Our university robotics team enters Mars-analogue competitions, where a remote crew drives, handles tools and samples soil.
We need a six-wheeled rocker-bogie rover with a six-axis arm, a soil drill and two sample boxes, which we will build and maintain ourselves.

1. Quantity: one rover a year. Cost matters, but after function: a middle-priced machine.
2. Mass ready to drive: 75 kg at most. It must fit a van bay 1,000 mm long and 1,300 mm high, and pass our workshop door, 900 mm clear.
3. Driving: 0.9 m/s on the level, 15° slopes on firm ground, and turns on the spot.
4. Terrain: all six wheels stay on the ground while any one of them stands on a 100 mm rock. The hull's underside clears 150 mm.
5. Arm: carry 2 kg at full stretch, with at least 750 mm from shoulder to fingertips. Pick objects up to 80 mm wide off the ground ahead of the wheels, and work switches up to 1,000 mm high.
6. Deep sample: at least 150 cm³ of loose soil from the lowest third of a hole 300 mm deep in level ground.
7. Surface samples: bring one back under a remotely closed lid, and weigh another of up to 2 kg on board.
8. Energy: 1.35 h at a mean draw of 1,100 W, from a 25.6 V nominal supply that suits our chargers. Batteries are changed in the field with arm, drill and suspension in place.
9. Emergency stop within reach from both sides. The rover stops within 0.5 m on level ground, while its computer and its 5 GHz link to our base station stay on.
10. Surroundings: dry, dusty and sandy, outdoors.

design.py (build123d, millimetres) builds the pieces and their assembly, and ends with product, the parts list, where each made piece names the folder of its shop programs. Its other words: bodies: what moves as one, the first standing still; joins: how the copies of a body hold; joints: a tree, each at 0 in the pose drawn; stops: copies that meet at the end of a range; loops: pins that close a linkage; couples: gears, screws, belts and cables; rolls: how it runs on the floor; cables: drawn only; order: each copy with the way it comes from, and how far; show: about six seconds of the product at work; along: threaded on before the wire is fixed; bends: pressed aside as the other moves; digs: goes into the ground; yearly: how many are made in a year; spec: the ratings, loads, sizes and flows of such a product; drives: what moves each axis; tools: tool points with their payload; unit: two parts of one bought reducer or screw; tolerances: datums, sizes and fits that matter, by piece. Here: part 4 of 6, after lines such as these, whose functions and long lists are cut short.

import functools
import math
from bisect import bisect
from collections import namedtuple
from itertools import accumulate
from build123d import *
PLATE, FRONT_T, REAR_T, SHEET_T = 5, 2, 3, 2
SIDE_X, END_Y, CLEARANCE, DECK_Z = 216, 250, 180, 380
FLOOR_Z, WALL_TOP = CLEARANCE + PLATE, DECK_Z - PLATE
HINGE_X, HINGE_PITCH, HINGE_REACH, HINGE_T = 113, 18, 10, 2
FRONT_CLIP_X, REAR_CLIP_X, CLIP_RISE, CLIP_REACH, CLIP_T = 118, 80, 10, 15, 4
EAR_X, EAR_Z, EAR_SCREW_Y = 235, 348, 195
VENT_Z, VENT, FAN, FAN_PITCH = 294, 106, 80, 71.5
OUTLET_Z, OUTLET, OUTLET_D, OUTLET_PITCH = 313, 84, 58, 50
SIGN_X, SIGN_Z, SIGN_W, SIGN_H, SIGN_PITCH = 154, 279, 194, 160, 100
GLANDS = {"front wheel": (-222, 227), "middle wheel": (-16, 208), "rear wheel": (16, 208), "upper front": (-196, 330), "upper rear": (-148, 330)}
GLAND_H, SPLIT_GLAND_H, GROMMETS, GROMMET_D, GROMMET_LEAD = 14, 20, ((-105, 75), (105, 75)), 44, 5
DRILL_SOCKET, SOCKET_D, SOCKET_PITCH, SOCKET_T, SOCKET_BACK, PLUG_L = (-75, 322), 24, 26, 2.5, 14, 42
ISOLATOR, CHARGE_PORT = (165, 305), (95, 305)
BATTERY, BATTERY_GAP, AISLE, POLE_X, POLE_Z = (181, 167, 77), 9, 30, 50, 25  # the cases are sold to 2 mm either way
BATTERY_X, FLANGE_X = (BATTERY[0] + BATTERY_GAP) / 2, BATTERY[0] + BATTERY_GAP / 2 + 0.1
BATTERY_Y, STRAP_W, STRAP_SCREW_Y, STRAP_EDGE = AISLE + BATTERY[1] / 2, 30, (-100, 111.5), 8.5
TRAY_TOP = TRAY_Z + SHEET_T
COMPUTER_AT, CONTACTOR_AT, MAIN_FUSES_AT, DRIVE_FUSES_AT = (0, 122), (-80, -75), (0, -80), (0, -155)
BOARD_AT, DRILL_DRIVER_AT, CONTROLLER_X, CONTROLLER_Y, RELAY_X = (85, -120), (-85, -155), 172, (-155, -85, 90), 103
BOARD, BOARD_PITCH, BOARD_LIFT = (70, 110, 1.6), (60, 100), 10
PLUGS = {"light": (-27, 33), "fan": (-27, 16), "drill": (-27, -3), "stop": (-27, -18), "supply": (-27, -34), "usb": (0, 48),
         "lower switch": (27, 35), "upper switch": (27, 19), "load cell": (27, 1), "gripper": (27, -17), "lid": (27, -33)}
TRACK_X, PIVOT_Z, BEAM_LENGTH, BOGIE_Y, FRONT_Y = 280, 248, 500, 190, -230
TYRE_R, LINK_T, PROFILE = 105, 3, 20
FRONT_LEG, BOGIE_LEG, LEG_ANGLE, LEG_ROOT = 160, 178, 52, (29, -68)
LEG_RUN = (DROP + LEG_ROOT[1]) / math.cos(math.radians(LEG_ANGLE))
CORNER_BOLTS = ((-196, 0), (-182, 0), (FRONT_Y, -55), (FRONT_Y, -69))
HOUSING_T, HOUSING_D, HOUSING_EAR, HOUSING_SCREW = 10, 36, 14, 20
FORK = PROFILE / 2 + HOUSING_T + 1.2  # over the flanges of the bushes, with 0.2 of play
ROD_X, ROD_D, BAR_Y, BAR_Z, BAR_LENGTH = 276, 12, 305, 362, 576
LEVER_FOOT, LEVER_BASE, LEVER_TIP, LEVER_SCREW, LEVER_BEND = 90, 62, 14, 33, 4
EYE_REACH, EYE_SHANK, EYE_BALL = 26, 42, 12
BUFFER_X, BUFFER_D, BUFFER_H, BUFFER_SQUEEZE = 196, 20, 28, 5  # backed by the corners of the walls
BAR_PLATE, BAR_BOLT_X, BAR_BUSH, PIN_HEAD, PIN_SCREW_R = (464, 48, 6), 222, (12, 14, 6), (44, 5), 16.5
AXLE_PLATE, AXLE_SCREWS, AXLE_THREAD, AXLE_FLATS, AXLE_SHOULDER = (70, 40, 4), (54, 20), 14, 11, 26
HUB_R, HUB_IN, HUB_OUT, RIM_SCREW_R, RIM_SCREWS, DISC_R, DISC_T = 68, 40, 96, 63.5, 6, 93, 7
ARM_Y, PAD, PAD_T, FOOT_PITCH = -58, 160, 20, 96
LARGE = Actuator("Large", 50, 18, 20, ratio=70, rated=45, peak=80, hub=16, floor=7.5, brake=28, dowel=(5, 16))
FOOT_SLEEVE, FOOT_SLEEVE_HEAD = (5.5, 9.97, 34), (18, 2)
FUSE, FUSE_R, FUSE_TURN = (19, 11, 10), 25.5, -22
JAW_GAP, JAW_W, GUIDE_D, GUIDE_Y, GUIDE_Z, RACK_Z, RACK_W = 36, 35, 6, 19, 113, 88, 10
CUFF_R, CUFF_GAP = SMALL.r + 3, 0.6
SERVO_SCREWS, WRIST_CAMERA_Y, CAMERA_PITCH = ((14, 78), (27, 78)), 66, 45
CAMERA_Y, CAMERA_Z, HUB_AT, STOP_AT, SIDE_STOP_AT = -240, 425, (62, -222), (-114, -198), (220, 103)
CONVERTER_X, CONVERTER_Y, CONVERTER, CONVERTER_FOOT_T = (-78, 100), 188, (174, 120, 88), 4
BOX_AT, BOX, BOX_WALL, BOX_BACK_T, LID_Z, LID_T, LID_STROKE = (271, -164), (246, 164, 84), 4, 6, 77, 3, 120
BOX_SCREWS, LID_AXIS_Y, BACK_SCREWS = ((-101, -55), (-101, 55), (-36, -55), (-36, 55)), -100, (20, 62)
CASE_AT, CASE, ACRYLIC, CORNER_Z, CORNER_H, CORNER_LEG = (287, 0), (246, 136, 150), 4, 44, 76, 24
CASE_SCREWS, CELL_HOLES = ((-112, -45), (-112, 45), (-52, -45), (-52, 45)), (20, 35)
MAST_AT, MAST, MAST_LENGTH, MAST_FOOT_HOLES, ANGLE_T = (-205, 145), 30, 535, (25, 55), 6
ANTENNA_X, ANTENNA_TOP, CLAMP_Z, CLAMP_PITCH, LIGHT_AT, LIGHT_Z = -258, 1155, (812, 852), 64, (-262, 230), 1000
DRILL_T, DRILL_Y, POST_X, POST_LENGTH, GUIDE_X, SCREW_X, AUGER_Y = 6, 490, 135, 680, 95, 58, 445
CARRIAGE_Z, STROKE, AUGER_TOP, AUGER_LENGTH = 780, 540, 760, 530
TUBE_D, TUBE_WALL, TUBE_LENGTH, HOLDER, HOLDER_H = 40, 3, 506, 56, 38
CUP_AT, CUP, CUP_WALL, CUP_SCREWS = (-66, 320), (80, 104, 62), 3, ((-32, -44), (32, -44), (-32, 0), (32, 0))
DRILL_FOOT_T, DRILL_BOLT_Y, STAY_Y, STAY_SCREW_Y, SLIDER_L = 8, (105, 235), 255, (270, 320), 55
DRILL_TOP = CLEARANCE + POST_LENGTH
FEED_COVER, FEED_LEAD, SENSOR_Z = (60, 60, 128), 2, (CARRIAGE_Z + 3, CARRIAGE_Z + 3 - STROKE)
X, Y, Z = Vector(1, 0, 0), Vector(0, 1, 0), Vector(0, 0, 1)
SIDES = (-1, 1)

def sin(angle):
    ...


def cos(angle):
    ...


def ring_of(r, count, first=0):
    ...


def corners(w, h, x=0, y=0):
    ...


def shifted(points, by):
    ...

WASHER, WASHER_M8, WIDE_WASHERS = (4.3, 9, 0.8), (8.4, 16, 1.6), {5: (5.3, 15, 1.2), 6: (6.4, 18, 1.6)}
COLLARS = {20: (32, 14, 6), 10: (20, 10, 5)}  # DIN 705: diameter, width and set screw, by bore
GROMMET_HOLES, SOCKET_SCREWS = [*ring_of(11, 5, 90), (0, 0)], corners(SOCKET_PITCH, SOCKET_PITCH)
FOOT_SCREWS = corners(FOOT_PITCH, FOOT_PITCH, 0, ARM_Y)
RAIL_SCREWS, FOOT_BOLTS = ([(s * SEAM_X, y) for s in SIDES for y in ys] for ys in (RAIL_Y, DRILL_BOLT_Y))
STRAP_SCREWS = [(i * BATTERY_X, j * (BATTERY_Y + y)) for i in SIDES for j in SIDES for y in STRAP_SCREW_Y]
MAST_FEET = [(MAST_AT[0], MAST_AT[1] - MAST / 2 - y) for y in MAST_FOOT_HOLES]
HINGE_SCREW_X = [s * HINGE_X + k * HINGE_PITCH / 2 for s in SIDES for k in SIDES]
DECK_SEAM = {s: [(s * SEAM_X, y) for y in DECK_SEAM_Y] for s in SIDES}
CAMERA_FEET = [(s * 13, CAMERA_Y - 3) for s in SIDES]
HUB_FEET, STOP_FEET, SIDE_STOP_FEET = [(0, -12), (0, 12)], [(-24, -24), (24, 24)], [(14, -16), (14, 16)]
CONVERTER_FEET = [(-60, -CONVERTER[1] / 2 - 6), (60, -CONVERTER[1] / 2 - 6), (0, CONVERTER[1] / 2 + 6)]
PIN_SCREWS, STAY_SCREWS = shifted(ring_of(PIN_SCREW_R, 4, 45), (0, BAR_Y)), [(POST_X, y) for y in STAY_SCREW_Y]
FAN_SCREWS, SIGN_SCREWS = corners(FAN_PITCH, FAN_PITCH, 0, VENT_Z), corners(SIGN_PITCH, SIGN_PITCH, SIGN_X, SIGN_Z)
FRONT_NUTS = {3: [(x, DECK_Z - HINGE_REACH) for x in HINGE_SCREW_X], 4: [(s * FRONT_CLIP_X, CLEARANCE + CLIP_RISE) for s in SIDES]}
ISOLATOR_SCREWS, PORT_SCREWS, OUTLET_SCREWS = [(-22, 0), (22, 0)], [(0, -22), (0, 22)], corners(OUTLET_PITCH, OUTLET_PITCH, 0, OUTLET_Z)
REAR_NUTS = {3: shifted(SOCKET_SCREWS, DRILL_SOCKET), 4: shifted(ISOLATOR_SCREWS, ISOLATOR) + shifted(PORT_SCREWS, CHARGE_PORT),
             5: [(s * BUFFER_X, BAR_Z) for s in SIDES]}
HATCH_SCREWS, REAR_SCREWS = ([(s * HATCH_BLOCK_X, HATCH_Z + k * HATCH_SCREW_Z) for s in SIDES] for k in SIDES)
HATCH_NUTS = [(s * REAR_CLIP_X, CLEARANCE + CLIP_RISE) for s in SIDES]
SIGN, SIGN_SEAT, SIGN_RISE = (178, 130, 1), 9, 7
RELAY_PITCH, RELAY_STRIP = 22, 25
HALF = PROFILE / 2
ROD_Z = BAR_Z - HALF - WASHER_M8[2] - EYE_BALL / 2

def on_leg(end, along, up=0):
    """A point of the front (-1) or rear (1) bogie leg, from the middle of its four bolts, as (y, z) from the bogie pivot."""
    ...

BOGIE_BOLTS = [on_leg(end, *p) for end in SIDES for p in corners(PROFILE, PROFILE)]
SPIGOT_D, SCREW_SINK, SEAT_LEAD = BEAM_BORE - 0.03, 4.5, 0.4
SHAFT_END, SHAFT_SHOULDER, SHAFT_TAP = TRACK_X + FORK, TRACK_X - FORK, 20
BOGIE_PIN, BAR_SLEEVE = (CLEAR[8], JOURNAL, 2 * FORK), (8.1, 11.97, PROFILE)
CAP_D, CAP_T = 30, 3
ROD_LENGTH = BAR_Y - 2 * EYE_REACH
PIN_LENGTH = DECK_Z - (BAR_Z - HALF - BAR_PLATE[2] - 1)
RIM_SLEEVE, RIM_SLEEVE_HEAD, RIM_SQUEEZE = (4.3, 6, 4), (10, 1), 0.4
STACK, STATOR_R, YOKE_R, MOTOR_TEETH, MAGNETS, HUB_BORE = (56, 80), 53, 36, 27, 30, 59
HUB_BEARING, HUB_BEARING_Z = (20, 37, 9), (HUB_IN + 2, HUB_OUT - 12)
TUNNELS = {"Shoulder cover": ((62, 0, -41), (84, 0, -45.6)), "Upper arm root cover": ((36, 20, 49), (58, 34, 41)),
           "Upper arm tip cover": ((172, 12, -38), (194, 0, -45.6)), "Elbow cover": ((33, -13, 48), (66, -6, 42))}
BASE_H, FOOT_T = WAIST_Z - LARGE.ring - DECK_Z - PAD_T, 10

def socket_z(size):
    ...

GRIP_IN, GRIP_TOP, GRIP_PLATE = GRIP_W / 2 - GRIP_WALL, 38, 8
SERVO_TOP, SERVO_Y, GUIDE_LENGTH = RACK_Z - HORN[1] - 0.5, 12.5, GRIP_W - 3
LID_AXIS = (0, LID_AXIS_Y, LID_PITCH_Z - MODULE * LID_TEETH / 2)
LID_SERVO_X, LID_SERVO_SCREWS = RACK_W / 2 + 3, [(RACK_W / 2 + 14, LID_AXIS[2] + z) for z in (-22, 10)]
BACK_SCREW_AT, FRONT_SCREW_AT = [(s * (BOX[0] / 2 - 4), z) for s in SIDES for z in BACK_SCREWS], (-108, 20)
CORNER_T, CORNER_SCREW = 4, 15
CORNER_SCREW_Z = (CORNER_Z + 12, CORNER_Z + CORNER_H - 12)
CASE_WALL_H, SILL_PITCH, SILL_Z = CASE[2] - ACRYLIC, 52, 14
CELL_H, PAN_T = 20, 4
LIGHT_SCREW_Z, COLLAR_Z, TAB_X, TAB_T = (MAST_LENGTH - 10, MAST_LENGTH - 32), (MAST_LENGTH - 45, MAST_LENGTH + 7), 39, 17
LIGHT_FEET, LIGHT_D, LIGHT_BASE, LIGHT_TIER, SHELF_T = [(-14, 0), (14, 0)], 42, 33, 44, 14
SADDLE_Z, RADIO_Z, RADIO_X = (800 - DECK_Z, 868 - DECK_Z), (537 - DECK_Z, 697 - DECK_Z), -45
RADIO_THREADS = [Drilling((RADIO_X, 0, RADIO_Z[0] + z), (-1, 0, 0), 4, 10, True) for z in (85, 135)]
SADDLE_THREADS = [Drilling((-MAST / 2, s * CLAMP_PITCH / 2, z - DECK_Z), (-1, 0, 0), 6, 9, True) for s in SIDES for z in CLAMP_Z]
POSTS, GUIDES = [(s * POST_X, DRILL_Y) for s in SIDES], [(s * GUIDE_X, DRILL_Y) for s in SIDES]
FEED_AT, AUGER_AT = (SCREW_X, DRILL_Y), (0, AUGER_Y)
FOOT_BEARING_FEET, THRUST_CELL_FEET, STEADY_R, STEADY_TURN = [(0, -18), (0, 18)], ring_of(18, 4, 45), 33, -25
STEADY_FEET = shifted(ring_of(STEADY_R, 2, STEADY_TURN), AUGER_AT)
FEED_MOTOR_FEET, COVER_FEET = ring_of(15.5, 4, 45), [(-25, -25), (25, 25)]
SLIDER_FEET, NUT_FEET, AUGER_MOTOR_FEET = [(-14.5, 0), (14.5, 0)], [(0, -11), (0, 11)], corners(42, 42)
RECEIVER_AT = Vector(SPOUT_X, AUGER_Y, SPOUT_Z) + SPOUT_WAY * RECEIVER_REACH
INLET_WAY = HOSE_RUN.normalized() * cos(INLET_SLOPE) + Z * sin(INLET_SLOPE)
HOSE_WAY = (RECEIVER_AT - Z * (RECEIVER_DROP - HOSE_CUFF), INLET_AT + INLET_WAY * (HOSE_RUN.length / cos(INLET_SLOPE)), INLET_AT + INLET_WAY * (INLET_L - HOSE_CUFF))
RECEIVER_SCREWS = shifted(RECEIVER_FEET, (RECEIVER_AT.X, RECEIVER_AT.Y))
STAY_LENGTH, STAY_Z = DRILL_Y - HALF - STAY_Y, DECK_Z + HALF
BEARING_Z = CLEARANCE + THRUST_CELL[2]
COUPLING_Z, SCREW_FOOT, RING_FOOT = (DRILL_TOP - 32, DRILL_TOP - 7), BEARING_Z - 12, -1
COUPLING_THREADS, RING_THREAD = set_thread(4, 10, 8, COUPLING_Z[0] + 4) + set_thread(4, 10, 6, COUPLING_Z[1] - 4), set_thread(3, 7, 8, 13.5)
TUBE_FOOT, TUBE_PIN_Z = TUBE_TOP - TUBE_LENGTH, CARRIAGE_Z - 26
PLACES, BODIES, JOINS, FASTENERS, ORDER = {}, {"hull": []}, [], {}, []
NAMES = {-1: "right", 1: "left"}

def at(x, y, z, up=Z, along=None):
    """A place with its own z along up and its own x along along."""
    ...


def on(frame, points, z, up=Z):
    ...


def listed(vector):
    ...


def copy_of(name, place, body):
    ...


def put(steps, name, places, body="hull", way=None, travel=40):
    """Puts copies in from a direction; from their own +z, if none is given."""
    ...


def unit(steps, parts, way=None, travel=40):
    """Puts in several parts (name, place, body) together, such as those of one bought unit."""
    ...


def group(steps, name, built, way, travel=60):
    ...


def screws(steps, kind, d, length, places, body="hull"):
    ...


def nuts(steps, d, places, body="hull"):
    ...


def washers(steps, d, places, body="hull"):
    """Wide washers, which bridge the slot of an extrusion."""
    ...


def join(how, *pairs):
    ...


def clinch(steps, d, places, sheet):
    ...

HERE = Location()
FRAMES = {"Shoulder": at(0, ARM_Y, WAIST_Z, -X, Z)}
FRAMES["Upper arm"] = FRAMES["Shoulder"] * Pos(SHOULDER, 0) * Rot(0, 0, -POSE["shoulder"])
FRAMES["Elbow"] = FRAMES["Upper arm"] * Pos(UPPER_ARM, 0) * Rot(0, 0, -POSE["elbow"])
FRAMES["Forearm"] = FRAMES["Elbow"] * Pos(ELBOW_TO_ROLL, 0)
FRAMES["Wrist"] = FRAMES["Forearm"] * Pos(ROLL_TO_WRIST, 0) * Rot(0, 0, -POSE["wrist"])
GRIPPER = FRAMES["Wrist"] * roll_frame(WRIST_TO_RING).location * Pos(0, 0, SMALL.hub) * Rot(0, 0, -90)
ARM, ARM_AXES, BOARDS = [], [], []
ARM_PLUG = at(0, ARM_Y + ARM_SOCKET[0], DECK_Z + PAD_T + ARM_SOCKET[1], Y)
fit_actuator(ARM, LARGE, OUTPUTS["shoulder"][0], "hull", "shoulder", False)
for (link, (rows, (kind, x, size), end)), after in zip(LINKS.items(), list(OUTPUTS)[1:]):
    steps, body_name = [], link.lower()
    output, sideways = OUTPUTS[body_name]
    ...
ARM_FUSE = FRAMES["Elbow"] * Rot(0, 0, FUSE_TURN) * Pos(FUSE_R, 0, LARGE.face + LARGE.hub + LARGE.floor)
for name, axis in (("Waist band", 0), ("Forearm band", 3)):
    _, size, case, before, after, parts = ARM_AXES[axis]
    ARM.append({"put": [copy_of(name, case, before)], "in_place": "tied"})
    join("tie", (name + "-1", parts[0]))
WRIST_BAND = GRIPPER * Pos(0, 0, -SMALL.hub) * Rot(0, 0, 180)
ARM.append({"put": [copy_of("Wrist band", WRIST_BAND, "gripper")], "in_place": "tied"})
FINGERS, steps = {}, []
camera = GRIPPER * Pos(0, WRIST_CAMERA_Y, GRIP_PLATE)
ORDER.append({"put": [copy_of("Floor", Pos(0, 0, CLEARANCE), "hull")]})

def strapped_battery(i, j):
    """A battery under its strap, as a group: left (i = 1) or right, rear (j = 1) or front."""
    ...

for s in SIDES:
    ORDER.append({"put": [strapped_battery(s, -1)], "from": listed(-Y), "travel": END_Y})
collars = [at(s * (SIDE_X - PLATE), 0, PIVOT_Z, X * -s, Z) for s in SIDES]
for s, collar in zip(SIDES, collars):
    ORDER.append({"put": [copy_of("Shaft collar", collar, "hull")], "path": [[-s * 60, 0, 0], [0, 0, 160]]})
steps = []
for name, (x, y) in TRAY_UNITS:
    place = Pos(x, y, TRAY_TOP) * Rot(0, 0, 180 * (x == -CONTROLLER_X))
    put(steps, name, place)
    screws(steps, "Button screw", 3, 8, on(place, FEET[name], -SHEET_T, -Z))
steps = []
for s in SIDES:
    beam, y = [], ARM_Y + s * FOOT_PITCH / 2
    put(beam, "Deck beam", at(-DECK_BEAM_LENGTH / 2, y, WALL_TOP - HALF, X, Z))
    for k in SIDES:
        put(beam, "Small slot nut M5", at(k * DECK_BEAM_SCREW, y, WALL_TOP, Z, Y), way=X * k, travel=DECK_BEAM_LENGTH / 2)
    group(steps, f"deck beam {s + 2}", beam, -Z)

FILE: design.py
screws(steps, "Button screw", 4, 10, on(HERE, CAMERA_FEET, DECK_Z + 4))
camera = at(0, CAMERA_Y, CAMERA_Z, -Y)
unit(steps, [("Depth camera", camera, "hull"), ("Camera glass", camera, "hull")])
screws(steps, "Button screw", 3, 8, on(camera, [(s * CAMERA_PITCH / 2, 0) for s in SIDES], -5, -Z))
put(steps, "Arm pad", Pos(0, ARM_Y, DECK_Z))
group(steps, "arm", ARM, Z, 120)
for name, z in (("Foot sleeve", 0), ("Cap screw M5x70", FOOT_SLEEVE_HEAD[1])):
    for x, y in FOOT_SCREWS:
        steps.append({"put": [copy_of(name, Pos(x, y, DECK_Z + PAD_T + FOOT_T + z), "hull")], "path": [[0, 0, 85], [5 * x, 0, 0]]})
washers(steps, 5, on(HERE, FOOT_SCREWS, WALL_TOP - PROFILE, -Z))
nuts(steps, 5, on(HERE, FOOT_SCREWS, WALL_TOP - PROFILE - WIDE_WASHERS[5][2], -Z))
group(ORDER, "deck", steps, Z)
screws(ORDER, "Cap screw", 5, 12, on(HERE, DECK_SEAM[-1], DECK_Z))
screws(ORDER, "Countersunk screw", 5, 12, on(HERE, DECK_SEAM[1], DECK_Z))

steps, front = [], at(0, -END_Y, 0, -Y)
panel = put(steps, "Front panel", front)
for d, places in FRONT_NUTS.items():
    clinch(steps, d, on(front, places, 0, -Z), panel)
put(steps, "Grille", front * Pos(0, VENT_Z, FRONT_T))
put(steps, "Fan", front * at(0, VENT_Z, 0, -Z))
screws(steps, "Cap screw", 3, 30, on(front, FAN_SCREWS, -22, -Z))
holder = put(steps, "Plate holder", front * Pos(SIGN_X, SIGN_Z, FRONT_T))
screws(steps, "Tapping screw", 2.9, 9.5, on(front, SIGN_SCREWS, 0, -Z))
join("glue", (put(steps, "Name plate", front * Pos(SIGN_X, SIGN_Z + SIGN_RISE, FRONT_T + SIGN_SEAT)), holder))
group(ORDER, "front", steps, -Y)
put(ORDER, "Hinge", [Pos(s * HINGE_X, -END_Y - FRONT_T, DECK_Z) for s in SIDES], way=-Y)
screws(ORDER, "Button screw", 3, 8, [at(x, HINGE_REACH - END_Y - FRONT_T, DECK_Z + HINGE_T) for x in HINGE_SCREW_X])
screws(ORDER, "Button screw", 3, 8, on(front, FRONT_NUTS[3], FRONT_T + HINGE_T))

steps, rear = [], END_Y + REAR_T
panel = put(steps, "Rear panel", at(0, rear, 0, -Y))
for d, places in REAR_NUTS.items():
    clinch(steps, d, [at(x, END_Y, z, -Y) for x, z in places], panel)
isolator, port = at(ISOLATOR[0], rear, ISOLATOR[1], Y), at(CHARGE_PORT[0], rear, CHARGE_PORT[1], Y)
unit(steps, [("Isolator", isolator, "hull"), ("Isolator key", isolator, "hull")], travel=50)
put(steps, "Service port", port)
DRILL_PLUG = at(DRILL_SOCKET[0], rear, DRILL_SOCKET[1], Y)
put(steps, "Panel socket", DRILL_PLUG)
screws(steps, "Button screw", 3, 8, on(DRILL_PLUG, SOCKET_SCREWS, SOCKET_T))
put(steps, "Outlet grille", at(0, rear, OUTLET_Z, Y, -X))
screws(steps, "Button screw", 3, 10, [at(x, END_Y, z, -Y) for x, z in OUTLET_SCREWS])
for place in on(isolator, ISOLATOR_SCREWS, 4):
    steps.append({"put": [copy_of("Button screw M4x10", place, "hull")], "path": [[0, 12, 0], [0, 0, -150]]})
screws(steps, "Button screw", 4, 10, on(port, PORT_SCREWS, 4))
group(ORDER, "rear", steps, Y)
put(ORDER, "Ear bracket", [Pos(s * EAR_X, END_Y, WALL_TOP) for s in SIDES], way=-Z, travel=20)
screws(ORDER, "Tapping screw", 2.9, 13, [at(s * EAR_X, rear, EAR_Z, Y) for s in SIDES] + [at(s * EAR_X, EAR_SCREW_Y, DECK_Z) for s in SIDES])
screws(ORDER, "Button screw", 4, 10, [at(x, rear, z, Y) for x, z in REAR_SCREWS])


def fit_clips(clips):
    put(ORDER, "Panel clip", clips, way=-Z)
    screws(ORDER, "Button screw", 4, 10, [clip * place for clip in clips for place in (at(0, -CLIP_T, CLIP_RISE, -Y), at(0, CLIP_REACH, -CLIP_T, -Z))])


fit_clips([Pos(s * FRONT_CLIP_X, -END_Y - FRONT_T, CLEARANCE) for s in SIDES])

# ---- Deck fittings
box = Pos(*BOX_AT, DECK_Z)
put(ORDER, "Sample box", box)
screws(ORDER, "Button screw", 4, 8, on(box, BOX_SCREWS, BOX_WALL))
screws(ORDER, "Tapping screw", 2.9, 9.5, box * at(FRONT_SCREW_AT[0], -BOX[1] / 2, FRONT_SCREW_AT[1], -Y))
put(ORDER, "Box lid", box, "lid", Y, 200)
put(ORDER, "Box back", box * at(0, BOX[1] / 2 + BOX_BACK_T, 0, -Y), way=Y)
screws(ORDER, "Tapping screw", 2.9, 13, [box * at(x, BOX[1] / 2 + 3, z, Y) for x, z in BACK_SCREW_AT])
LID_PINION = box * at(RACK_W / 2, *LID_AXIS[1:], -X)
unit(ORDER, [("Lid servo", box, "hull"), ("Lid servo shaft", LID_PINION, "lid pinion")], -Y)
screws(ORDER, "Tapping screw", 2.9, 9.5, [box * at(x, -BOX[1] / 2 - 2, z, -Y) for x, z in LID_SERVO_SCREWS])
put(ORDER, "Lid pinion", LID_PINION, "lid pinion", travel=15)
screws(ORDER, "Cap screw", 2, 8, LID_PINION * Pos(0, 0, RACK_W), "lid pinion")

for x in CONVERTER_X:
    place = Pos(x, CONVERTER_Y, DECK_Z)
    unit(ORDER, [("Converter", place, "hull"), ("Converter lid", place, "hull")])
    screws(ORDER, "Button screw", 4, 8, on(place, CONVERTER_FEET, CONVERTER_FOOT_T))

side_stop = Pos(*SIDE_STOP_AT, DECK_Z)
unit(ORDER, [("Side stop box", side_stop, "hull"), ("Side stop ring", side_stop, "hull"), ("Side stop button", side_stop * Pos(0, 0, 70), "hull")])
screws(ORDER, "Cap screw", 4, 14, on(side_stop, SIDE_STOP_FEET, -PLATE, -Z))

steps, case = [], Pos(*CASE_AT, DECK_Z)
base = put(steps, "Case floor", case)
panes = put(steps, "Long pane", [case * at(0, s * (CASE[1] / 2 - ACRYLIC), ACRYLIC, Y * s, X * -s) for s in SIDES])
panes += put(steps, "End pane", [case * at(s * (CASE[0] / 2 - ACRYLIC), 0, ACRYLIC, X * s, Y * s) for s in SIDES])
join("glue", *[(pane, base) for pane in panes])
bolts = [case * at(CASE[0] / 2 + CORNER_T, s * SILL_PITCH / 2, SILL_Z, X) for s in SIDES]
for turn, (i, j) in enumerate(((1, 1), (-1, 1), (-1, -1), (1, -1))):
    corner = case * Pos(i * CASE[0] / 2, j * CASE[1] / 2) * Rot(0, 0, 90 * turn)
    put(steps, "Case corner", corner, way=X * i)
    bolts += [corner * place for z in CORNER_SCREW_Z for place in (at(-CORNER_SCREW, CORNER_T, z, Y), at(CORNER_T, -CORNER_SCREW, z, X))]
put(steps, "Case sill", case * Pos(CASE[0] / 2, 0), way=X)
for s in SIDES:
    clip = case * Pos(0, s * CASE[1] / 2) * Rot(0, 0, 90 * s)
    put(steps, "Case clip", clip, way=Y * s)
    bolts.append(clip * at(CORNER_T, 0, SILL_Z, X))
screws(steps, "Button screw", 3, 12, bolts)
nuts(steps, 3, [place * at(0, 0, -CORNER_T - ACRYLIC, -Z) for place in bolts])
put(steps, "Load cell", case * Pos(0, 0, ACRYLIC), travel=CASE[2])
screws(steps, "Cap screw", 4, 12, on(case, [(x, 0) for x in CELL_HOLES], 0, -Z))
group(ORDER, "clear case", steps, Z, 100)
screws(ORDER, "Button screw", 4, 8, on(case, CASE_SCREWS, ACRYLIC))
put(ORDER, "Weighing pan", case * Pos(0, 0, ACRYLIC + CELL_H), travel=CASE[2])
screws(ORDER, "Button screw", 4, 10, on(case, [(-x, 0) for x in CELL_HOLES], ACRYLIC + CELL_H + PAN_T))

# ---- Drill
steps, foot, head, carriage = [], Pos(0, 0, CLEARANCE - DRILL_FOOT_T), Pos(0, 0, DRILL_TOP), Pos(0, 0, CARRIAGE_Z)
put(steps, "Drill foot", foot)
put(steps, "Tube steady", Pos(*AUGER_AT, CLEARANCE) * Rot(0, 0, STEADY_TURN))
screws(steps, "Cap screw", 4, 12, on(HERE, STEADY_FEET, CLEARANCE + 6))
put(steps, "Thrust cell", Pos(*FEED_AT, CLEARANCE))
screws(steps, "Cap screw", 4, 14, on(foot, shifted(THRUST_CELL_FEET, FEED_AT), 0, -Z))
spindle = at(*FEED_AT, 0, Z, Y)
unit(steps, [("Foot bearing", Pos(*FEED_AT, BEARING_Z), "hull"), ("Foot bearing ring", spindle * Pos(0, 0, BEARING_Z), "lead screw")])
screws(steps, "Button screw", 4, 10, on(HERE, shifted(FOOT_BEARING_FEET, FEED_AT), BEARING_Z + 4))
put(steps, "Drill post", Pos(*POSTS[1], CLEARANCE))
for z in SENSOR_Z[::-1]:
    put(steps, "Slot nut M4", at(POST_X - HALF, DRILL_Y, z - 10, -X), way=Z, travel=DRILL_TOP - z + 30)
    put(steps, "End switch", Pos(POST_X - HALF, DRILL_Y, z), way=-X, travel=10)
    screws(steps, "Button screw", 4, 10, at(POST_X - HALF - 4, DRILL_Y, z - 10, -X))
put(steps, "Drill post", Pos(*POSTS[0], CLEARANCE))
put(steps, "Guide rod", on(HERE, GUIDES, CLEARANCE))
screws(steps, "Button screw", 5, 16, on(foot, POSTS + GUIDES, 0, -Z))
SLIDER_MID = CARRIAGE_Z + DRILL_T + 6  # two bearings on each rod, flange to flange, take the auger's tilting moment as a pair of forces
collars = [at(*GUIDES[1], z, Z, Y) for z in (SLIDER_MID - SLIDER_L - STROKE - COLLARS[10][1], SLIDER_MID + SLIDER_L)]
LOWER_STOP = put(steps, "Stop collar", collars[0], travel=POST_LENGTH)
moving = []
put(moving, "Carriage", carriage, "carriage")
SLIDERS = put(moving, "Linear bearing", on(carriage, GUIDES, DRILL_T), "carriage", travel=SLIDER_L)
SLIDERS += put(moving, "Linear bearing", on(HERE, GUIDES, SLIDER_MID + 6, -Z), "carriage", Z)
screws(moving, "Cap screw", 4, 20, on(HERE, [p for g in GUIDES for p in shifted(SLIDER_FEET, g)], SLIDER_MID + 6), "carriage")
motor, auger = carriage * Pos(*AUGER_AT, DRILL_T), at(*AUGER_AT, AUGER_TOP, Z, -X)
unit(moving, [("Auger motor", motor, "carriage"), ("Auger motor shaft", motor * Rot(0, 0, 180), "auger")], travel=50)
sleeve = []
holder = put(sleeve, "Tube holder", carriage * Pos(*AUGER_AT), "carriage")
tube = put(sleeve, "Auger tube", Pos(*AUGER_AT, TUBE_FOOT), "carriage", -Z)
join("glue", (tube, holder), (put(sleeve, "Tube shoe", Pos(*AUGER_AT, TUBE_FOOT), "carriage", -Z), tube))
screws(sleeve, "Tapping screw", 2.9, 9.5, at(AUGER_AT[0], AUGER_AT[1] - HOLDER / 2, TUBE_PIN_Z, -Y), "carriage")
group(moving, "auger tube", sleeve, -Z)
screws(moving, "Cap screw", 4, 50, on(carriage, shifted(AUGER_MOTOR_FEET, AUGER_AT), -HOLDER_H, -Z), "carriage")
put(moving, "Auger", auger, "auger", -Z, AUGER_LENGTH)
screws(moving, "Set screw", 5, 5, auger * at(9.5, 0, -8, X), "auger")
unit(moving, [("Lead nut", carriage * Pos(*FEED_AT, DRILL_T), "carriage"), ("Lead screw", Pos(*FEED_AT), "lead screw")], travel=POST_LENGTH)
screws(moving, "Cap screw", 3, 10, on(carriage, shifted(NUT_FEET, FEED_AT), DRILL_T + 4), "carriage")
group(steps, "carriage", moving, Z, POST_LENGTH)
put(steps, "Lock nut M8", at(*FEED_AT, BEARING_Z + RING_FOOT, -Z), "lead screw", travel=30)
UPPER_STOP = put(steps, "Stop collar", collars[1], travel=80)
screws(steps, "Set screw", 5, 5, [collar * at(10, 0, COLLARS[10][1] / 2, X) for collar in collars])
put(steps, "Coupling", spindle, "lead screw")
top = []
put(top, "Drill head", head)
unit(top, [("Feed motor", head * Pos(*FEED_AT, DRILL_T), "hull"), ("Feed motor shaft", head * Pos(*FEED_AT, DRILL_T), "lead screw")])
screws(top, "Cap screw", 3, 10, on(head, shifted(FEED_MOTOR_FEET, FEED_AT), 0, -Z))
put(top, "Feed cover", head * Pos(*FEED_AT, DRILL_T), travel=110)
screws(top, "Tapping screw", 2.9, 16, on(head, shifted(COVER_FEET, FEED_AT), 0, -Z))
group(steps, "drill head", top, Z)
screws(steps, "Button screw", 5, 16, on(head, POSTS + GUIDES, DRILL_T))
screws(steps, "Set screw", 4, 6, [spindle * at(r + 6, 0, hole.at[2], X) for r, hole in zip((4, 3), COUPLING_THREADS)], "lead screw")
screws(steps, "Set screw", 3, 3, spindle * at(7, 0, BEARING_Z + RING_THREAD[0].at[2], X), "lead screw")
put(steps, "Drill stay", at(POST_X, DRILL_Y - HALF, STAY_Z, -Y))
screws(steps, "Cap screw", 5, 30, at(POST_X, DRILL_Y + HALF, STAY_Z, Y))
group(ORDER, "drill", steps, Y, 120)
screws(ORDER, "Button screw", 5, 20, on(foot, FOOT_BOLTS, 0, -Z))
screws(ORDER, "Button screw", 5, 25, on(HERE, STAY_SCREWS, DECK_Z + PROFILE))
cup = Pos(*CUP_AT, DECK_Z)
put(ORDER, "Soil cup", cup)
steps = []
hose = put(steps, "Soil hose", HERE)
for end, out, worm in ((HOSE_WAY[0], Z, -X), (HOSE_WAY[2], -INLET_WAY, INLET_WAY.cross(Z).cross(INLET_WAY))):
    join("clamp", (put(steps, "Hose clip", at(*(end - out * 12), out, worm), travel=15), hose))
put(steps, "Receiver", Pos(RECEIVER_AT), travel=30)
put(steps, "Cup lid", cup * Pos(0, 0, CUP[2]), way=-INLET_WAY, travel=30)
group(ORDER, "soil way", steps, -X, 200)
screws(ORDER, "Tapping screw", 2.9, 16, on(head, RECEIVER_SCREWS, DRILL_T))
screws(ORDER, "Cap screw", 5, 70, on(cup, CUP_SCREWS, CUP[2] + CUP_WALL))

# ---- Wheels, bogies and rockers
WHEELS, AXLES = {}, {}


def hang_wheel(steps, name, s, y, leg, carrier):
    """Builds a wheel aside and screws it to the leg that runs along the given direction."""
    fixed, turning = at(s * (TRACK_X + HALF), y, TYRE_R, X * s, leg), at(s * (TRACK_X + HALF), y, TYRE_R, X * s, -Z)
    wheel = []
    motor = unit(wheel, [(part, fixed, carrier) for part in ("Hub axle", "Hub stator", "Hub winding", "Hall board")]
                 + [(part, turning, name) for part in ("Hub shell", "Hub magnets", "Hub cover")]
                 + [(ring, fixed * Pos(0, 0, z), body) for z in HUB_BEARING_Z for ring, body in (("Hub bearing inner", carrier), ("Hub bearing outer", name))])
    tyre = put(wheel, "Tyre", turning, name, X * -s, 90)
    rim = on(turning, ring_of(RIM_SCREW_R, RIM_SCREWS), HUB_IN, -Z)
    put(wheel, "Rim sleeve", rim, name, travel=15)
    screws(wheel, "Cap screw", 4, 16, [place * Pos(0, 0, RIM_SLEEVE[2] + RIM_SLEEVE_HEAD[1]) for place in rim], name)
    join("snap", (put(wheel, "Wheel cover", turning, name), tyre))
    put(wheel, "Axle spacer", fixed * Pos(0, 0, AXLE_PLATE[2]), carrier, X * -s)
    put(wheel, "Axle plate", fixed, carrier, X * -s)
    put(wheel, "Axle nut", fixed * at(0, 0, 0, -Z), carrier, travel=12)
    group(steps, name, wheel, X * s)
    put(steps, "Washer", on(fixed, corners(*AXLE_SCREWS), -PROFILE, -Z), carrier, travel=5)
    screws(steps, "Cap screw", 4, 25, on(fixed, corners(*AXLE_SCREWS), -PROFILE - WASHER[2], -Z), carrier)
    WHEELS[name], AXLES[name] = (carrier, tyre, motor[1], motor[5]), (s, y)

def fit_bearings(steps, name, s, y, rocker):
    """Two housings with their bushes, on the faces of a beam."""
    places = [at(s * TRACK_X + k * HALF, y, PIVOT_Z, X * k, Y * k) for k in SIDES]
    for k, place in zip(SIDES, places):
        built = []
        housing = put(built, "Bearing housing", place, rocker)
        join("press", (put(built, "Pivot bush", place * Pos(0, 0, HOUSING_T), rocker, travel=14), housing))
        group(steps, f"{name} bearing {k + 2}", built, X * k)
    screws(steps, "Cap screw", 4, 35, [place * Pos(HOUSING_SCREW, 0, HOUSING_T - SCREW_SINK) for place in places], rocker)


BEAMS, BOGIE_LEGS = {}, {}
for s in SIDES:
    steps, x, rocker, bogie = [], s * TRACK_X, NAMES[s] + " rocker", NAMES[s] + " bogie"
    BEAMS[s] = put(steps, "Rocker beam", at(x, -BEAM_LENGTH / 2, PIVOT_Z, Y), rocker)
    put(steps, "Front leg", at(x, FRONT_Y, PIVOT_Z - PROFILE, -Z), rocker)
    washers(steps, 5, [at(x, FRONT_Y + k * HALF, PIVOT_Z + PROFILE) for k in SIDES], rocker)
    screws(steps, "Cap screw", 5, 50, [at(x, FRONT_Y + k * HALF, PIVOT_Z + PROFILE + WIDE_WASHERS[5][2]) for k in SIDES], rocker)
    for k in SIDES:
        put(steps, "Corner plate", at(x + k * (HALF + LINK_T / 2) - LINK_T / 2, 0, PIVOT_Z, X), rocker, X * k)
    screws(steps, "Cap screw", 4, 35, [at(x - s * (HALF + LINK_T), y, PIVOT_Z + z, X * -s) for y, z in CORNER_BOLTS], rocker)
    nuts(steps, 4, [at(x + s * (HALF + LINK_T), y, PIVOT_Z + z, X * s) for y, z in CORNER_BOLTS], rocker)
    put(steps, "Lever", at(x - s * HALF, 0, PIVOT_Z + PROFILE, Z, Y * s), rocker)
    screws(steps, "Cap screw", 4, 50, [at(x, k * LEVER_SCREW, PIVOT_Z + PROFILE + LINK_T) for k in SIDES], rocker)
    put(steps, "Washer", [at(x, k * LEVER_SCREW, PIVOT_Z - PROFILE, -Z) for k in SIDES], rocker, travel=10)
    nuts(steps, 4, [at(x, k * LEVER_SCREW, PIVOT_Z - PROFILE - WASHER[2], -Z) for k in SIDES], rocker)
    fit_bearings(steps, rocker, s, 0, rocker)
    fit_bearings(steps, bogie, s, BOGIE_Y, rocker)
    put(steps, "Bogie pin", at(x - BOGIE_PIN[2] / 2, BOGIE_Y, PIVOT_Z, X), bogie, travel=50)
    hang_wheel(steps, NAMES[s] + " front wheel", s, FRONT_Y, -Z, rocker)

    fork, bolts = [], shifted(BOGIE_BOLTS, (BOGIE_Y, PIVOT_Z))
    legs = {end: Vector(0, end * sin(LEG_ANGLE), -cos(LEG_ANGLE)) for end in SIDES}
    put(fork, "Bogie plate", at(x - FORK - LINK_T, BOGIE_Y, PIVOT_Z, X), bogie)
    put(fork, "Bogie spacer", [at(x - FORK, y, z, X) for y, z in bolts], bogie)
    for end in SIDES:
        (y, z), = shifted([on_leg(end, -PROFILE)], (BOGIE_Y, PIVOT_Z))
        BOGIE_LEGS[s, end] = put(fork, "Bogie leg", at(x, y, z, legs[end]), bogie, X)
    put(fork, "Bogie spacer", [at(x + HALF, y, z, X) for y, z in bolts], bogie)
    put(fork, "Bogie plate", at(x + FORK, BOGIE_Y, PIVOT_Z, X), bogie)
    screws(fork, "Cap screw", 4, 55, [at(x + s * (FORK + LINK_T), y, z, X * s) for y, z in bolts], bogie)
    nuts(fork, 4, [at(x - s * (FORK + LINK_T), y, z, X * -s) for y, z in bolts], bogie)
    for end, which in zip(SIDES, (" middle wheel", " rear wheel")):
        hang_wheel(fork, NAMES[s] + which, s, BOGIE_Y + on_leg(end, LEG_RUN)[0], legs[end], bogie)
    group(steps, bogie, fork, -Z)
    put(steps, "Large washer", [at(x + k * (FORK + LINK_T), BOGIE_Y, PIVOT_Z, X * k) for k in SIDES], bogie, travel=10)
    screws(steps, "Cap screw", 8, 65, at(x + s * (FORK + LINK_T + 2), BOGIE_Y, PIVOT_Z, X * s), bogie)
    nuts(steps, 8, at(x - s * (FORK + LINK_T + 2), BOGIE_Y, PIVOT_Z, X * -s), bogie)
    group(ORDER, rocker, steps, X * s)
    put(ORDER, "Pivot cap", at(s * SHAFT_END, 0, PIVOT_Z, X * s), travel=10)
    screws(ORDER, "Hex bolt", 8, 20, at(s * (SHAFT_END + CAP_T), 0, PIVOT_Z, X * s))

# ---- Differential
BUFFERS = put(ORDER, "Buffer", [at(s * BUFFER_X, rear, BAR_Z, Y) for s in SIDES], travel=12)
steps = []
BAR = put(steps, "Differential bar", at(-BAR_LENGTH / 2, BAR_Y, BAR_Z, X, Z), "bar")
under = BAR_Z - HALF - BAR_PLATE[2]
stiffener = put(steps, "Bar plate", Pos(0, BAR_Y, under), "bar", -Z)
join("press", *zip(put(steps, "Bar bush", [at(0, BAR_Y, under, -Z), at(0, BAR_Y, BAR_Z + HALF)], "bar", travel=12), (stiffener, BAR)))
washers(steps, 6, [at(s * BAR_BOLT_X, BAR_Y, BAR_Z + HALF) for s in SIDES], "bar")
screws(steps, "Cap screw", 6, 40, [at(s * BAR_BOLT_X, BAR_Y, BAR_Z + HALF + WIDE_WASHERS[6][2]) for s in SIDES], "bar")
nuts(steps, 6, [at(s * BAR_BOLT_X, BAR_Y, under, -Z) for s in SIDES], "bar")
put(steps, "Shim", at(0, BAR_Y, WALL_TOP, -Z), way=Z, travel=10)
ORDER += [{"group": "bar", "steps": steps}, {"put": ["@bar"], "path": [[0, 70, 0], [750, 0, 0]]}]
put(ORDER, "Bar pin", Pos(0, BAR_Y, DECK_Z), travel=55)
screws(ORDER, "Cap screw", 5, 10, on(HERE, PIN_SCREWS, DECK_Z + PIN_HEAD[1]))
put(ORDER, "Large washer", at(0, BAR_Y, DECK_Z - PIN_LENGTH, -Z), travel=16)
nuts(ORDER, 8, at(0, BAR_Y, DECK_Z - PIN_LENGTH - 2, -Z))
for s in SIDES:
    steps, x, rod, rocker = [], s * ROD_X, NAMES[s] + " rod", NAMES[s] + " rocker"
    put(steps, "Link rod", at(x, EYE_REACH, ROD_Z, Y), rod)
    for eye, end, carrier in ((at(x, 0, ROD_Z, X, Y), -1, rocker), (at(x, BAR_Y, ROD_Z, Z, -Y), 1, "bar")):
        put(steps, "Thin nut M8", at(x, BAR_Y / 2 + end * ROD_LENGTH / 2, ROD_Z, Y * end), rod, travel=10)
        unit(steps, [("Rod end", eye, rod), ("Rod end ball", eye, carrier)], Y * end, 25)
    put(ORDER, "Bar sleeve", Pos(x, BAR_Y, BAR_Z - HALF), "bar", travel=25)
    put(ORDER, "Washer M8", [at(x, BAR_Y, BAR_Z + k * HALF, Z * k) for k in SIDES], "bar", travel=10)
    group(ORDER, rod, steps, X * s)
    screws(ORDER, "Cap screw", 8, 25, at(x + s * EYE_BALL / 2, 0, ROD_Z, X * s), rocker)
    ORDER.append({"put": [copy_of("Lock nut M8", at(x - s * (EYE_BALL / 2 + LINK_T), 0, ROD_Z, X * -s), rocker)], "path": [[-s * 12, 0, 0], [0, -100, 0], [s * 220, 0, 0]]})
    screws(ORDER, "Cap screw", 8, 50, at(x, BAR_Y, BAR_Z + HALF + WASHER_M8[2]), "bar")
    ORDER.append({"put": [copy_of("Lock nut M8", at(x, BAR_Y, ROD_Z - EYE_BALL / 2, -Z), "bar")], "path": [[0, 0, -16], [s * 220, 0, 0]]})

# ---- Mast
steps, mast = [], Pos(*MAST_AT, DECK_Z)
pole = put(steps, "Mast", mast)
for z in MAST_FOOT_HOLES[::-1]:
    put(steps, "Slot nut M5", mast * at(0, -MAST / 2, z, -Y), way=-Z, travel=70)
put(steps, "Mast angle", mast * Pos(0, -MAST / 2), way=-Y)
screws(steps, "Cap screw", 5, 14, [mast * at(0, -MAST / 2 - ANGLE_T, z, -Y) for z in MAST_FOOT_HOLES])
join("clamp", (put(steps, "Light bracket", mast, travel=50), pole))
screws(steps, "Cap screw", 4, 25, [mast * at(TAB_X, -TAB_T / 2, z, -Y) for z in LIGHT_SCREW_Z])
nuts(steps, 4, [mast * at(TAB_X, TAB_T / 2, z, Y) for z in LIGHT_SCREW_Z])
light = Pos(*LIGHT_AT, LIGHT_Z)
unit(steps, [("Light base", light, "hull"), *[(name, light * Pos(0, 0, LIGHT_BASE + k * LIGHT_TIER), "hull") for k, name in enumerate(("Green light", "Amber light", "Red light", "Light cap"))]])
screws(steps, "Cap screw", 4, 25, on(light, LIGHT_FEET, -SHELF_T, -Z))
aerial = []
unit(aerial, [(name, mast, "hull") for name in ("Antenna saddle", "Antenna", "Radio plate")])
put(aerial, "Radio", mast, way=-X)
screws(aerial, "Button screw", 4, 12, [mast * at(RADIO_X + 4, *hole.at[1:], X) for hole in RADIO_THREADS])
group(steps, "antenna", aerial, -X)
put(steps, "Mast clamp", [mast * Pos(MAST / 2, 0, z - DECK_Z) for z in CLAMP_Z], way=X)
screws(steps, "Hex bolt", 6, 80, [mast * at(MAST / 2 + 14, *hole.at[1:], X) for hole in SADDLE_THREADS])
group(ORDER, "mast", steps, Z)
screws(ORDER, "Cap screw", 5, 12, on(HERE, MAST_FEET, DECK_Z + ANGLE_T))

# ---- The rear batteries go in last, the way they are changed; the drill's plug is pulled meanwhile, and its leads are laid aside
for s in SIDES:
    ORDER.append({"put": [strapped_battery(s, 1)], "path": [[0, 221, 0], [s * 75, 0, 0], [0, 26, 0], [0, 0, 27], [s * 400, 0, 0]]})
screws(ORDER, "Button screw", 4, 10, on(HERE, [p for p in STRAP_SCREWS if p[1] > 0], CLEARANCE, -Z))
steps = []
hatch = put(steps, "Battery hatch", at(0, rear, 0, -Y))
clinch(steps, 4, [at(x, END_Y, z, -Y) for x, z in HATCH_NUTS], hatch)
ORDER += [{"group": "hatch", "steps": steps}, {"put": ["@hatch"], "path": [[0, 80, 0], [0, 0, 40], [700, 0, 0]]}]
screws(ORDER, "Button screw", 4, 10, [at(x, rear, z, Y) for x, z in HATCH_SCREWS])
fit_clips([Pos(s * REAR_CLIP_X, rear, CLEARANCE) * Rot(0, 0, 180) for s in SIDES])
put(ORDER, "Plug", DRILL_PLUG)


# ======== Cables

CABLES, EASY = [], 12


def lead(d, *run, finish="black rubber"):
    """A cable through corner points, bent as widely as they allow, up to EASY diameters. A name among them is the body that carries the points after it."""
    carrier, points = "hull", []
    for item in run:
        if isinstance(item, str):
            carrier = item
        else:
            points.append((carrier, Vector(item)))
    ways = [(b - a).normalized() for (_, a), (_, b) in zip(points, points[1:])]
    halves = [0, *(math.tan(math.radians(p.get_angle(q)) / 2) for p, q in zip(ways, ways[1:])), 0]
    room = [(b - a).length / (halves[k] + halves[k + 1] + 1e-6) for k, ((_, a), (_, b)) in enumerate(zip(points, points[1:]))]
    through = [(*points[0], ways[0])]
    for k, (carrier, corner) in enumerate(points[1:-1], 1):
        p, q = ways[k - 1], ways[k]
        r = min(room[k - 1], room[k], EASY * d)
        through.append((carrier, corner - p * r * halves[k], p))
        if halves[k] > 0.6:
            through.append((carrier, corner + (q - p).normalized() * r * (math.hypot(1, halves[k]) - 1), (p + q).normalized()))
        through.append((carrier, corner + q * r * halves[k], q))
    through.append((*points[-1], ways[-1]))
    kept = [step for step, after in zip(through, through[1:]) if (step[1] - after[1]).length > 1] + through[-1:]
    CABLES.append({"d": d, "finish": finish, "through": [[carrier, listed(place), listed(way)] for carrier, place, way in kept]})


def wrapped_plug(near, further, finish):
    carrier, place, way = min(CABLES[-1]["through"], key=lambda step: (Vector(step[1]) - Vector(near)).length)
    for d, middle, half, colour in ((20, 0, 40, finish), (22, -34, 2, "white plastic"), (22, 34, 2, "white plastic")):
        lead(d, carrier, *[Vector(place) + Vector(way) * (further + middle + s * half) for s in SIDES], finish=colour)


def hop(start, z, *via, end=None):
    """Up from a terminal to height z, along it over the points (x, y), and down onto another terminal."""
    return [start, (*start[:2], z), *[(*p, z) for p in via], *([(*end[:2], z), end] if end else [])]


def within(frame, *points):
    return [(frame * Pos(p)).position for p in points]


def terminal(place, x, y, z, turn=1):
    return place[0] + turn * x, place[1] + turn * y, TRAY_TOP + z


def plug(name):
    return terminal(BOARD_AT, *PLUGS[name], BOARD_LIFT + BOARD[2])


def socket(k, z):
    """From height z down into the computer's k-th socket."""
    x, y, high = terminal(COMPUTER_AT, 24 * (k - 4), -76, 38)
    return [(x, y - 24, z), (x, y - 24, high), (x, y, high)]


def gland(s, name, out=38):
    """Out through a wall bushing, up to a corner that lies so far from the wall."""
    return [(s * x, *GLANDS[name]) for x in (SIDE_X - 9, SIDE_X + 1 + (SPLIT_GLAND_H if name.startswith("upper") else GLAND_H), SIDE_X + out)]


def well(s, k, low, high):
    """Up through the k-th hole of a deck grommet, from a corner at height low to one at height high."""
    (x, y), = shifted([GROMMET_HOLES[k]], GROMMETS[s > 0])
    return [(x, y, z) for z in (low, WALL_TOP - 3, DECK_Z + 5, high)]


POWER, SIGNAL = "#b02020 rubber", "grey rubber"
MAIN = [terminal(MAIN_FUSES_AT, x, y, 22) for y in (21, -21) for x in (-24, -8, 8, 24)]
STUDS = [terminal(CONTACTOR_AT, 0, s * 10, 58) for s in SIDES]
STUD_Z, POLE_TOP, POLE_Y = STUDS[0][2] - 4, FLOOR_Z + POLE_Z, BATTERY_Y + BATTERY[1] / 2 + 9

# Supply: the front pair of batteries is one string, the rear pair the other
for s in SIDES:
    inner, outer, y = BATTERY_X - POLE_X, BATTERY_X + POLE_X, s * POLE_Y
    lead(6, *hop((-inner, y, POLE_TOP), POLE_TOP + 25, end=(inner, y, POLE_TOP)), finish=POWER)
    for k, fuse, finish in ((s, MAIN[(3 + 3 * s) // 2], POWER), (-s, MAIN[(3 - s) // 2], "black rubber")):
        lead(6, *hop((k * outer, y, POLE_TOP), 331 if s > 0 else 338, *[(k * outer, 20)] * (s > 0), end=fuse), finish=finish)
SWITCH_Y = END_Y + REAR_T - 42
lead(7, *hop(MAIN[7], 345, (ISOLATOR[0] - 8, -20), (ISOLATOR[0] - 8, 140)), (ISOLATOR[0] - 8, 178, ISOLATOR[1]), (ISOLATOR[0] - 8, SWITCH_Y, ISOLATOR[1]), finish=POWER)
lead(7, (STUDS[1][0] + 3.5, STUDS[1][1], STUD_Z), (-30, STUDS[1][1], STUD_Z), (20, -40, 337), (190, 30, 337), (190, 125, 337), (ISOLATOR[0] + 8, 178, ISOLATOR[1]), (ISOLATOR[0] + 8, SWITCH_Y, ISOLATOR[1]), finish=POWER)
lead(7, (STUDS[0][0] + 3.5, STUDS[0][1], STUD_Z), (-50, STUDS[0][1], STUD_Z), (-12, -119, STUD_Z), terminal(DRIVE_FUSES_AT, -12, 36, 24), finish=POWER)
lead(6, *hop(MAIN[6], 319, end=terminal(DRIVE_FUSES_AT, 0, 8, 24)))
lead(4, *hop(STUDS[1], 348, end=MAIN[4]), finish=POWER)
lead(5, *hop(terminal(MAIN_FUSES_AT, 0, 0, 22), 335, (40, 40), (CHARGE_PORT[0] + 5, END_Y - 39)), (CHARGE_PORT[0] + 5, END_Y - 39, CHARGE_PORT[1] - 7), (CHARGE_PORT[0] + 5, END_Y - 19, CHARGE_PORT[1] - 7), finish=POWER)

# Wheels: feed, CAN chain, and motor leads by way of the brake relays
CAN_IN, CAN_OUT = {}, {}
for s in SIDES:
    for k, (y, which) in enumerate(zip(CONTROLLER_Y, (" front wheel", " middle wheel", " rear wheel"))):
        place, name = (s * CONTROLLER_X, y), NAMES[s] + which
        lead(5, *hop(terminal(DRIVE_FUSES_AT, s * 31, 14 * k - 30, 24), 316 + 6 * k, *[(s * 138, -60)] * (k == 2), end=terminal(place, -19, -15, 25, s)))
        CAN_IN[s, k], CAN_OUT[s, k] = terminal(place, -19, 0, 25, s), terminal(place, -19, 9, 25, s)
        relay_in, relay_out = (terminal((s * RELAY_X, (k - 1) * RELAY_PITCH), way * s * RELAY_STRIP, 0, 22) for way in (1, -1))
        lead(6, *hop(terminal(place, 5, 26, 23, s), 318, end=relay_in))
        (gland_y, gland_z), axle_y, drop_x = GLANDS[which[1:]], AXLES[name][1], s * (CONTROLLER_X + 10)
        loop = [[(252, gland_y, 200), (252, gland_y, 95), (215, -180, 65), (170, -190, 95), (185, axle_y, TYRE_R)], [(252, gland_y, 150), (170, -50, 125), (115, 10, 115), (140, axle_y, TYRE_R)],
                [(252, gland_y, 150), (222, 245, 150), (200, 335, 215), (195, 385, 140), (205, axle_y, TYRE_R)]][k]
        loop = [(s * x, y, z) for x, y, z in loop]
        lead(6, *hop(relay_out, 325, end=(drop_x, gland_y, gland_z)), *gland(s, which[1:]), *loop[:-1], WHEELS[name][0], loop[-1],
             (s * (TRACK_X + HALF + STACK[0]), axle_y, TYRE_R))
        wrapped_plug([(s * 252, gland_y, 165), (s * 210, -33, 137), (s * 211, 290, 182)][k], 30 * (k == 0), POWER if s < 0 and k != 1 else "black rubber")
    for k in range(2):
        lead(3, *hop(CAN_OUT[s, k], 309, end=CAN_IN[s, k + 1]), finish=SIGNAL)
lead(3, *hop(CAN_IN[-1, 0], 309, (-120, -192), (120, -192), end=CAN_IN[1, 0]), finish=SIGNAL)
lead(3, *hop(CAN_OUT[-1, 2], 335), *socket(0, 335), finish=SIGNAL)

# Converters: 12 V on the right, 24 V for the arm on the left. The left one's 26 A feed and the computer's 12 V are two single cores of 6 square mm each
FACE_Y, FACE_Z = CONVERTER_Y - CONVERTER[1] / 2 + 2, DECK_Z + 22
lead(5, *hop(MAIN[5], 339, (-60, -20)), *well(-1, 3, 339, 480), (-40, 30, 480), (-30, 50, FACE_Z), (-30, FACE_Y, FACE_Z))
for k, dx, finish in ((4, 0, POWER), (5, -7, "black rubber")):
    lead(5, (dx - 60, FACE_Y, FACE_Z), (dx - 60, 70, FACE_Z), (dx - 70, 20, 440), *well(-1, k, 344, 475)[::-1], *socket(2 + (dx + 3.5) / 24, 344), finish=finish)
lead(5, *hop(plug("supply"), 342, (-40, -60)), *well(-1, 2, 342, 455), (-165, 10, 455), (-140, 50, FACE_Z), (-140, FACE_Y, FACE_Z))
for k, way, x, finish in ((3, (31, 14), 150, POWER), (5, (24, 34), 138, "black rubber")):
    lead(5, *hop(terminal(DRIVE_FUSES_AT, *way, 24), 334), *well(1, k, 334, 450), (x + 5, 45, 450), (x, 75, FACE_Z), (x, FACE_Y, FACE_Z), finish=finish)


# Arm: 24 V and CAN come in at the plug on its base and run in one chain, from each joint's board through the guard tube in its hollow rotor to the next.
# The chain is loose PTFE cores: 2.5 square mm as far as the 15 A fuse under the elbow's cover, and 1.5 from there to the last joint.
# Forearm and wrist hold a spare loop, so that their joints are plugged before they go in
def on_board(axis, *points):
    """Points (x, y, z) about the middle of a joint's two sockets."""
    return within(BOARDS[axis] * Pos(0, 0, socket_z(ARM_AXES[axis][1])), *points)


def way_in(axis, reach):
    r = ARM_AXES[axis][1].brake - 1
    return on_board(axis, (-r - reach, 0, 0), (-r, 0, 0))


lead(7, (60, FACE_Y, FACE_Z), (60, 100, FACE_Z), *within(ARM_PLUG, (0, 0, PLUG_L + 30), (0, 0, PLUG_L)))
lead(5, *within(ARM_PLUG, (0, 0, PLUG_L), (0, 0, PLUG_L + 40)), (-60, 110, 450), *well(-1, 0, 346, 440)[::-1], *socket(4, 346), finish=SIGNAL)
lead(5, *within(ARM_PLUG, (0, 0, -SOCKET_BACK), (0, 0, -45)), (0, ARM_Y, 427), (0, ARM_Y - LARGE.brake - 15, 427), *way_in(0, 16))
ARM_WAYS = {"Shoulder": (5, [(36, 0, 0), (62, 0, -45.6)], 0),
            "Upper arm": (5, [(0, 0, 49), (16, 9, 49), *TUNNELS["Upper arm root cover"], (105, 55, 0), (150, 45, -10), TUNNELS["Upper arm tip cover"][0]], 17),
            "Elbow": (4, [(37, -15, 48.5), TUNNELS["Elbow cover"][1]], 15),
            "Forearm": (4, [(44, 0, 0), (46, 26, -14), (50, 0, -38), (54, -28, -10), (60, -12, 24), (68, 22, 12), (84, 10, -22), (100, 0, -27.6)], 0),
            "Wrist": (4, [(0, 0, 47.5), (18, 10, 47.5), (42, 4, 47.5), (57, 16, 30), (66, 30, 0), (69, 18, -25), (70, -18, -25), (70, -31, 0), (70, -22, 26)], 20)}


def way_on(axis, d):
    """From a joint's board into its hollow rotor."""
    reach = ARM_AXES[axis][1].brake - 8
    return [ARM_AXES[axis][3], *on_board(axis, (reach, 0, 0), (0, 0, 0), (0, 0, min(3.1 * d, reach)))]


FUSE_WAY = within(ARM_FUSE, *[(x, 0, FUSE[2] / 2) for x in (-FUSE_R, -FUSE[0] / 2, FUSE[0] / 2)])
lead(5, *way_on(2, 5), "elbow", *FUSE_WAY[:2])
for axis, (link, (d, way, reach)) in enumerate(ARM_WAYS.items()):
    lead(d, *(["elbow", FUSE_WAY[2]] if link == "Elbow" else way_on(axis, d)), link.lower(), *within(FRAMES[link], *way), *way_in(axis + 1, reach)[not reach:])

# Outside the arm, the wrist camera's cable and the gripper's slide in the saddles of the bands. Beyond the wrist band they turn with the gripper;
# before it they hang free in a loop, 570 mm from band to band, of which axes 4 to 6 together take up 480 at their ends
SADDLE, WRIST_SADDLE = LARGE.r + 8.5, CUFF_R + 8.5
for s, d, start, end in (
        (-1, 6, [(HUB_AT[0], HUB_AT[1] + 22, DECK_Z + 14), (HUB_AT[0], -160, DECK_Z + 14), (105, -140, DECK_Z + 6), (105, 38, DECK_Z + 6), (40, 42, DECK_Z + 70)],
         [(-80, 22, 20), (-85, WRIST_CAMERA_Y, GRIP_PLATE + 10), (-45, WRIST_CAMERA_Y, GRIP_PLATE + 10)]),
        (1, 5, [*hop(plug("gripper"), 328), *well(1, 2, 328, 440), (40, 30, 462)],
         [(-76, -16, 22), (-66, -58, 36), (0, -58, SERVO_TOP - 26), (0, -SERVO_Y, SERVO_TOP - 26)])):
    v = s * 5
    lead(d, *start, *within(FRAMES["Shoulder"], (-45, SADDLE, -v), (22, SADDLE, -v)),
         "upper arm", *within(FRAMES["Upper arm"], (-25, 125, 22 - v), (30, 195, 22 - v), (110, 130, 16 - v), (170, 98, -45 - v)),
         "elbow", *within(FRAMES["Elbow"], (-20 - v, 20, -92), (40, 48, -50 - v), (105, SADDLE, -v), (170, SADDLE, -v)),
         "forearm", *within(FRAMES["Forearm"], (66, 50 + v, 58 - v), (52, -72, 86 - v)),
         "wrist", *within(FRAMES["Wrist"], (96, -62 - v, 58), (96, -52 - v, 140), (0, -40 - v, 145), (-4, -22 - v, 72)),
         "gripper", *within(WRIST_BAND, (WRIST_SADDLE + 16, v, -50), (WRIST_SADDLE, v, -24), (WRIST_SADDLE, v, 0), (WRIST_SADDLE, v, 12)), *within(GRIPPER, *end))

# Stop loop, through the first contacts of both buttons: logic fuse, buttons, coils of contactor and brake relays. Its spare length is wound round the front button's box.
# Their second contacts, in series too, carry the servos' 12 V from the control board and back
COIL = [(STOP_AT[0] + 53 * i, STOP_AT[1] + 53 * j, DECK_Z + 13 + 1.6 * k) for k, (i, j) in enumerate([(-1, -1), (1, -1), (1, 1), (-1, 1)] * 4)]
lead(6, *hop(terminal(MAIN_FUSES_AT, -28, -8, 22), GLANDS["upper front"][1], (-120, -130), (-170, GLANDS["upper front"][0])), *gland(-1, "upper front", 56), (-272, -190, 392), (-185, -170, 392),
     *COIL, (-200, -160, DECK_Z + 42), (-190, -205, DECK_Z + 42), (STOP_AT[0] - 34, -205, DECK_Z + 42))
lead(5, (STOP_AT[0] - 10, STOP_AT[1] + 34, DECK_Z + 44), (STOP_AT[0] - 10, -110, DECK_Z + 44), (-150, -40, DECK_Z + 8), (-60, 36, DECK_Z + 4), (60, 46, DECK_Z + 4), (140, 40, DECK_Z + 4), (140, 95, DECK_Z + 14),
     (SIDE_STOP_AT[0] - 29, 95, DECK_Z + 14))
CONTACTOR_COIL = terminal(CONTACTOR_AT, -24, 0, 30)
lead(5, (SIDE_STOP_AT[0] - 30, SIDE_STOP_AT[1], DECK_Z + 30), (150, SIDE_STOP_AT[1], DECK_Z + 30), *well(1, 0, 348, DECK_Z + 30)[::-1], (-125, 12, 348), (-125, CONTACTOR_AT[1], 335), (-125, *CONTACTOR_COIL[1:]), CONTACTOR_COIL)
lead(5, (SIDE_STOP_AT[0] - 30, SIDE_STOP_AT[1], DECK_Z + 42), (150, SIDE_STOP_AT[1], DECK_Z + 42), *well(1, 1, 337, DECK_Z + 42)[::-1], *hop(plug("stop"), 337)[::-1])
RELAY_COILS = [terminal((s * RELAY_X, 0), -s * RELAY_STRIP, -33, 22) for s in SIDES]
lead(3, *hop(terminal(CONTACTOR_AT, -22, 4, 36), 340, end=RELAY_COILS[0]))
lead(3, *hop(RELAY_COILS[0], 312, end=RELAY_COILS[1]))

# Computer, cameras, radio and light
lead(4, *hop(plug("usb"), 341), *socket(6, 341), finish=SIGNAL)
lead(4, (CHARGE_PORT[0] - 3, END_Y - 19, CHARGE_PORT[1] + 6), (CHARGE_PORT[0] - 3, COMPUTER_AT[1] + 78, CHARGE_PORT[1] + 6), finish=SIGNAL)
lead(5, (HUB_AT[0] + 14, HUB_AT[1] + 22, DECK_Z + 22), (HUB_AT[0] + 14, -175, DECK_Z + 22), (112, -150, DECK_Z + 8), (112, 10, DECK_Z + 8), *well(1, 4, 344, DECK_Z + 60)[::-1], *socket(8, 344))
lead(4, (45, CAMERA_Y - 10, CAMERA_Z), (105, CAMERA_Y - 10, CAMERA_Z), (115, HUB_AT[1], DECK_Z + 14), (HUB_AT[0] + 26, HUB_AT[1], DECK_Z + 14))
RADIO_AT = (MAST_AT[0] + RADIO_X - 17, MAST_AT[1])
lead(5, (RADIO_AT[0], MAST_AT[1] - 20, DECK_Z + RADIO_Z[0]), (RADIO_AT[0], MAST_AT[1] - 20, 460), (-200, 70, 450), (-120, 20, 500), *well(-1, 1, 346, 470)[::-1], *socket(1, 346))
for s in SIDES:
    top, low = (ANTENNA_X - 8, MAST_AT[1] + s * 12, DECK_Z + SADDLE_Z[0] - 14), (RADIO_AT[0], MAST_AT[1] + s * 18 - 6, DECK_Z + RADIO_Z[1] + 22)
    lead(4, top, Vector(top) - Z * 18, Vector(low) + Z * 18, low)
lead(5, *hop(plug("light"), 341, (-40, -120)), (-150, *GLANDS["upper rear"]), *gland(-1, "upper rear", 46), (-257, -90, 366), (-238, 40, 465), (-230, 122, 560), (-228, 170, 585), (-226, 198, 790), (-236, 205, 870),
     (*LIGHT_AT, 945), (*LIGHT_AT, LIGHT_Z))
lead(3, *hop(plug("fan"), 328, (30, -190)), (30, -END_Y + 25, 328), finish=POWER)

# Sample boxes
LID_MOTOR = Vector(BOX_AT[0] + LID_SERVO_X + 26, BOX_AT[1] + LID_AXIS_Y, DECK_Z + LID_AXIS[2] - 10)
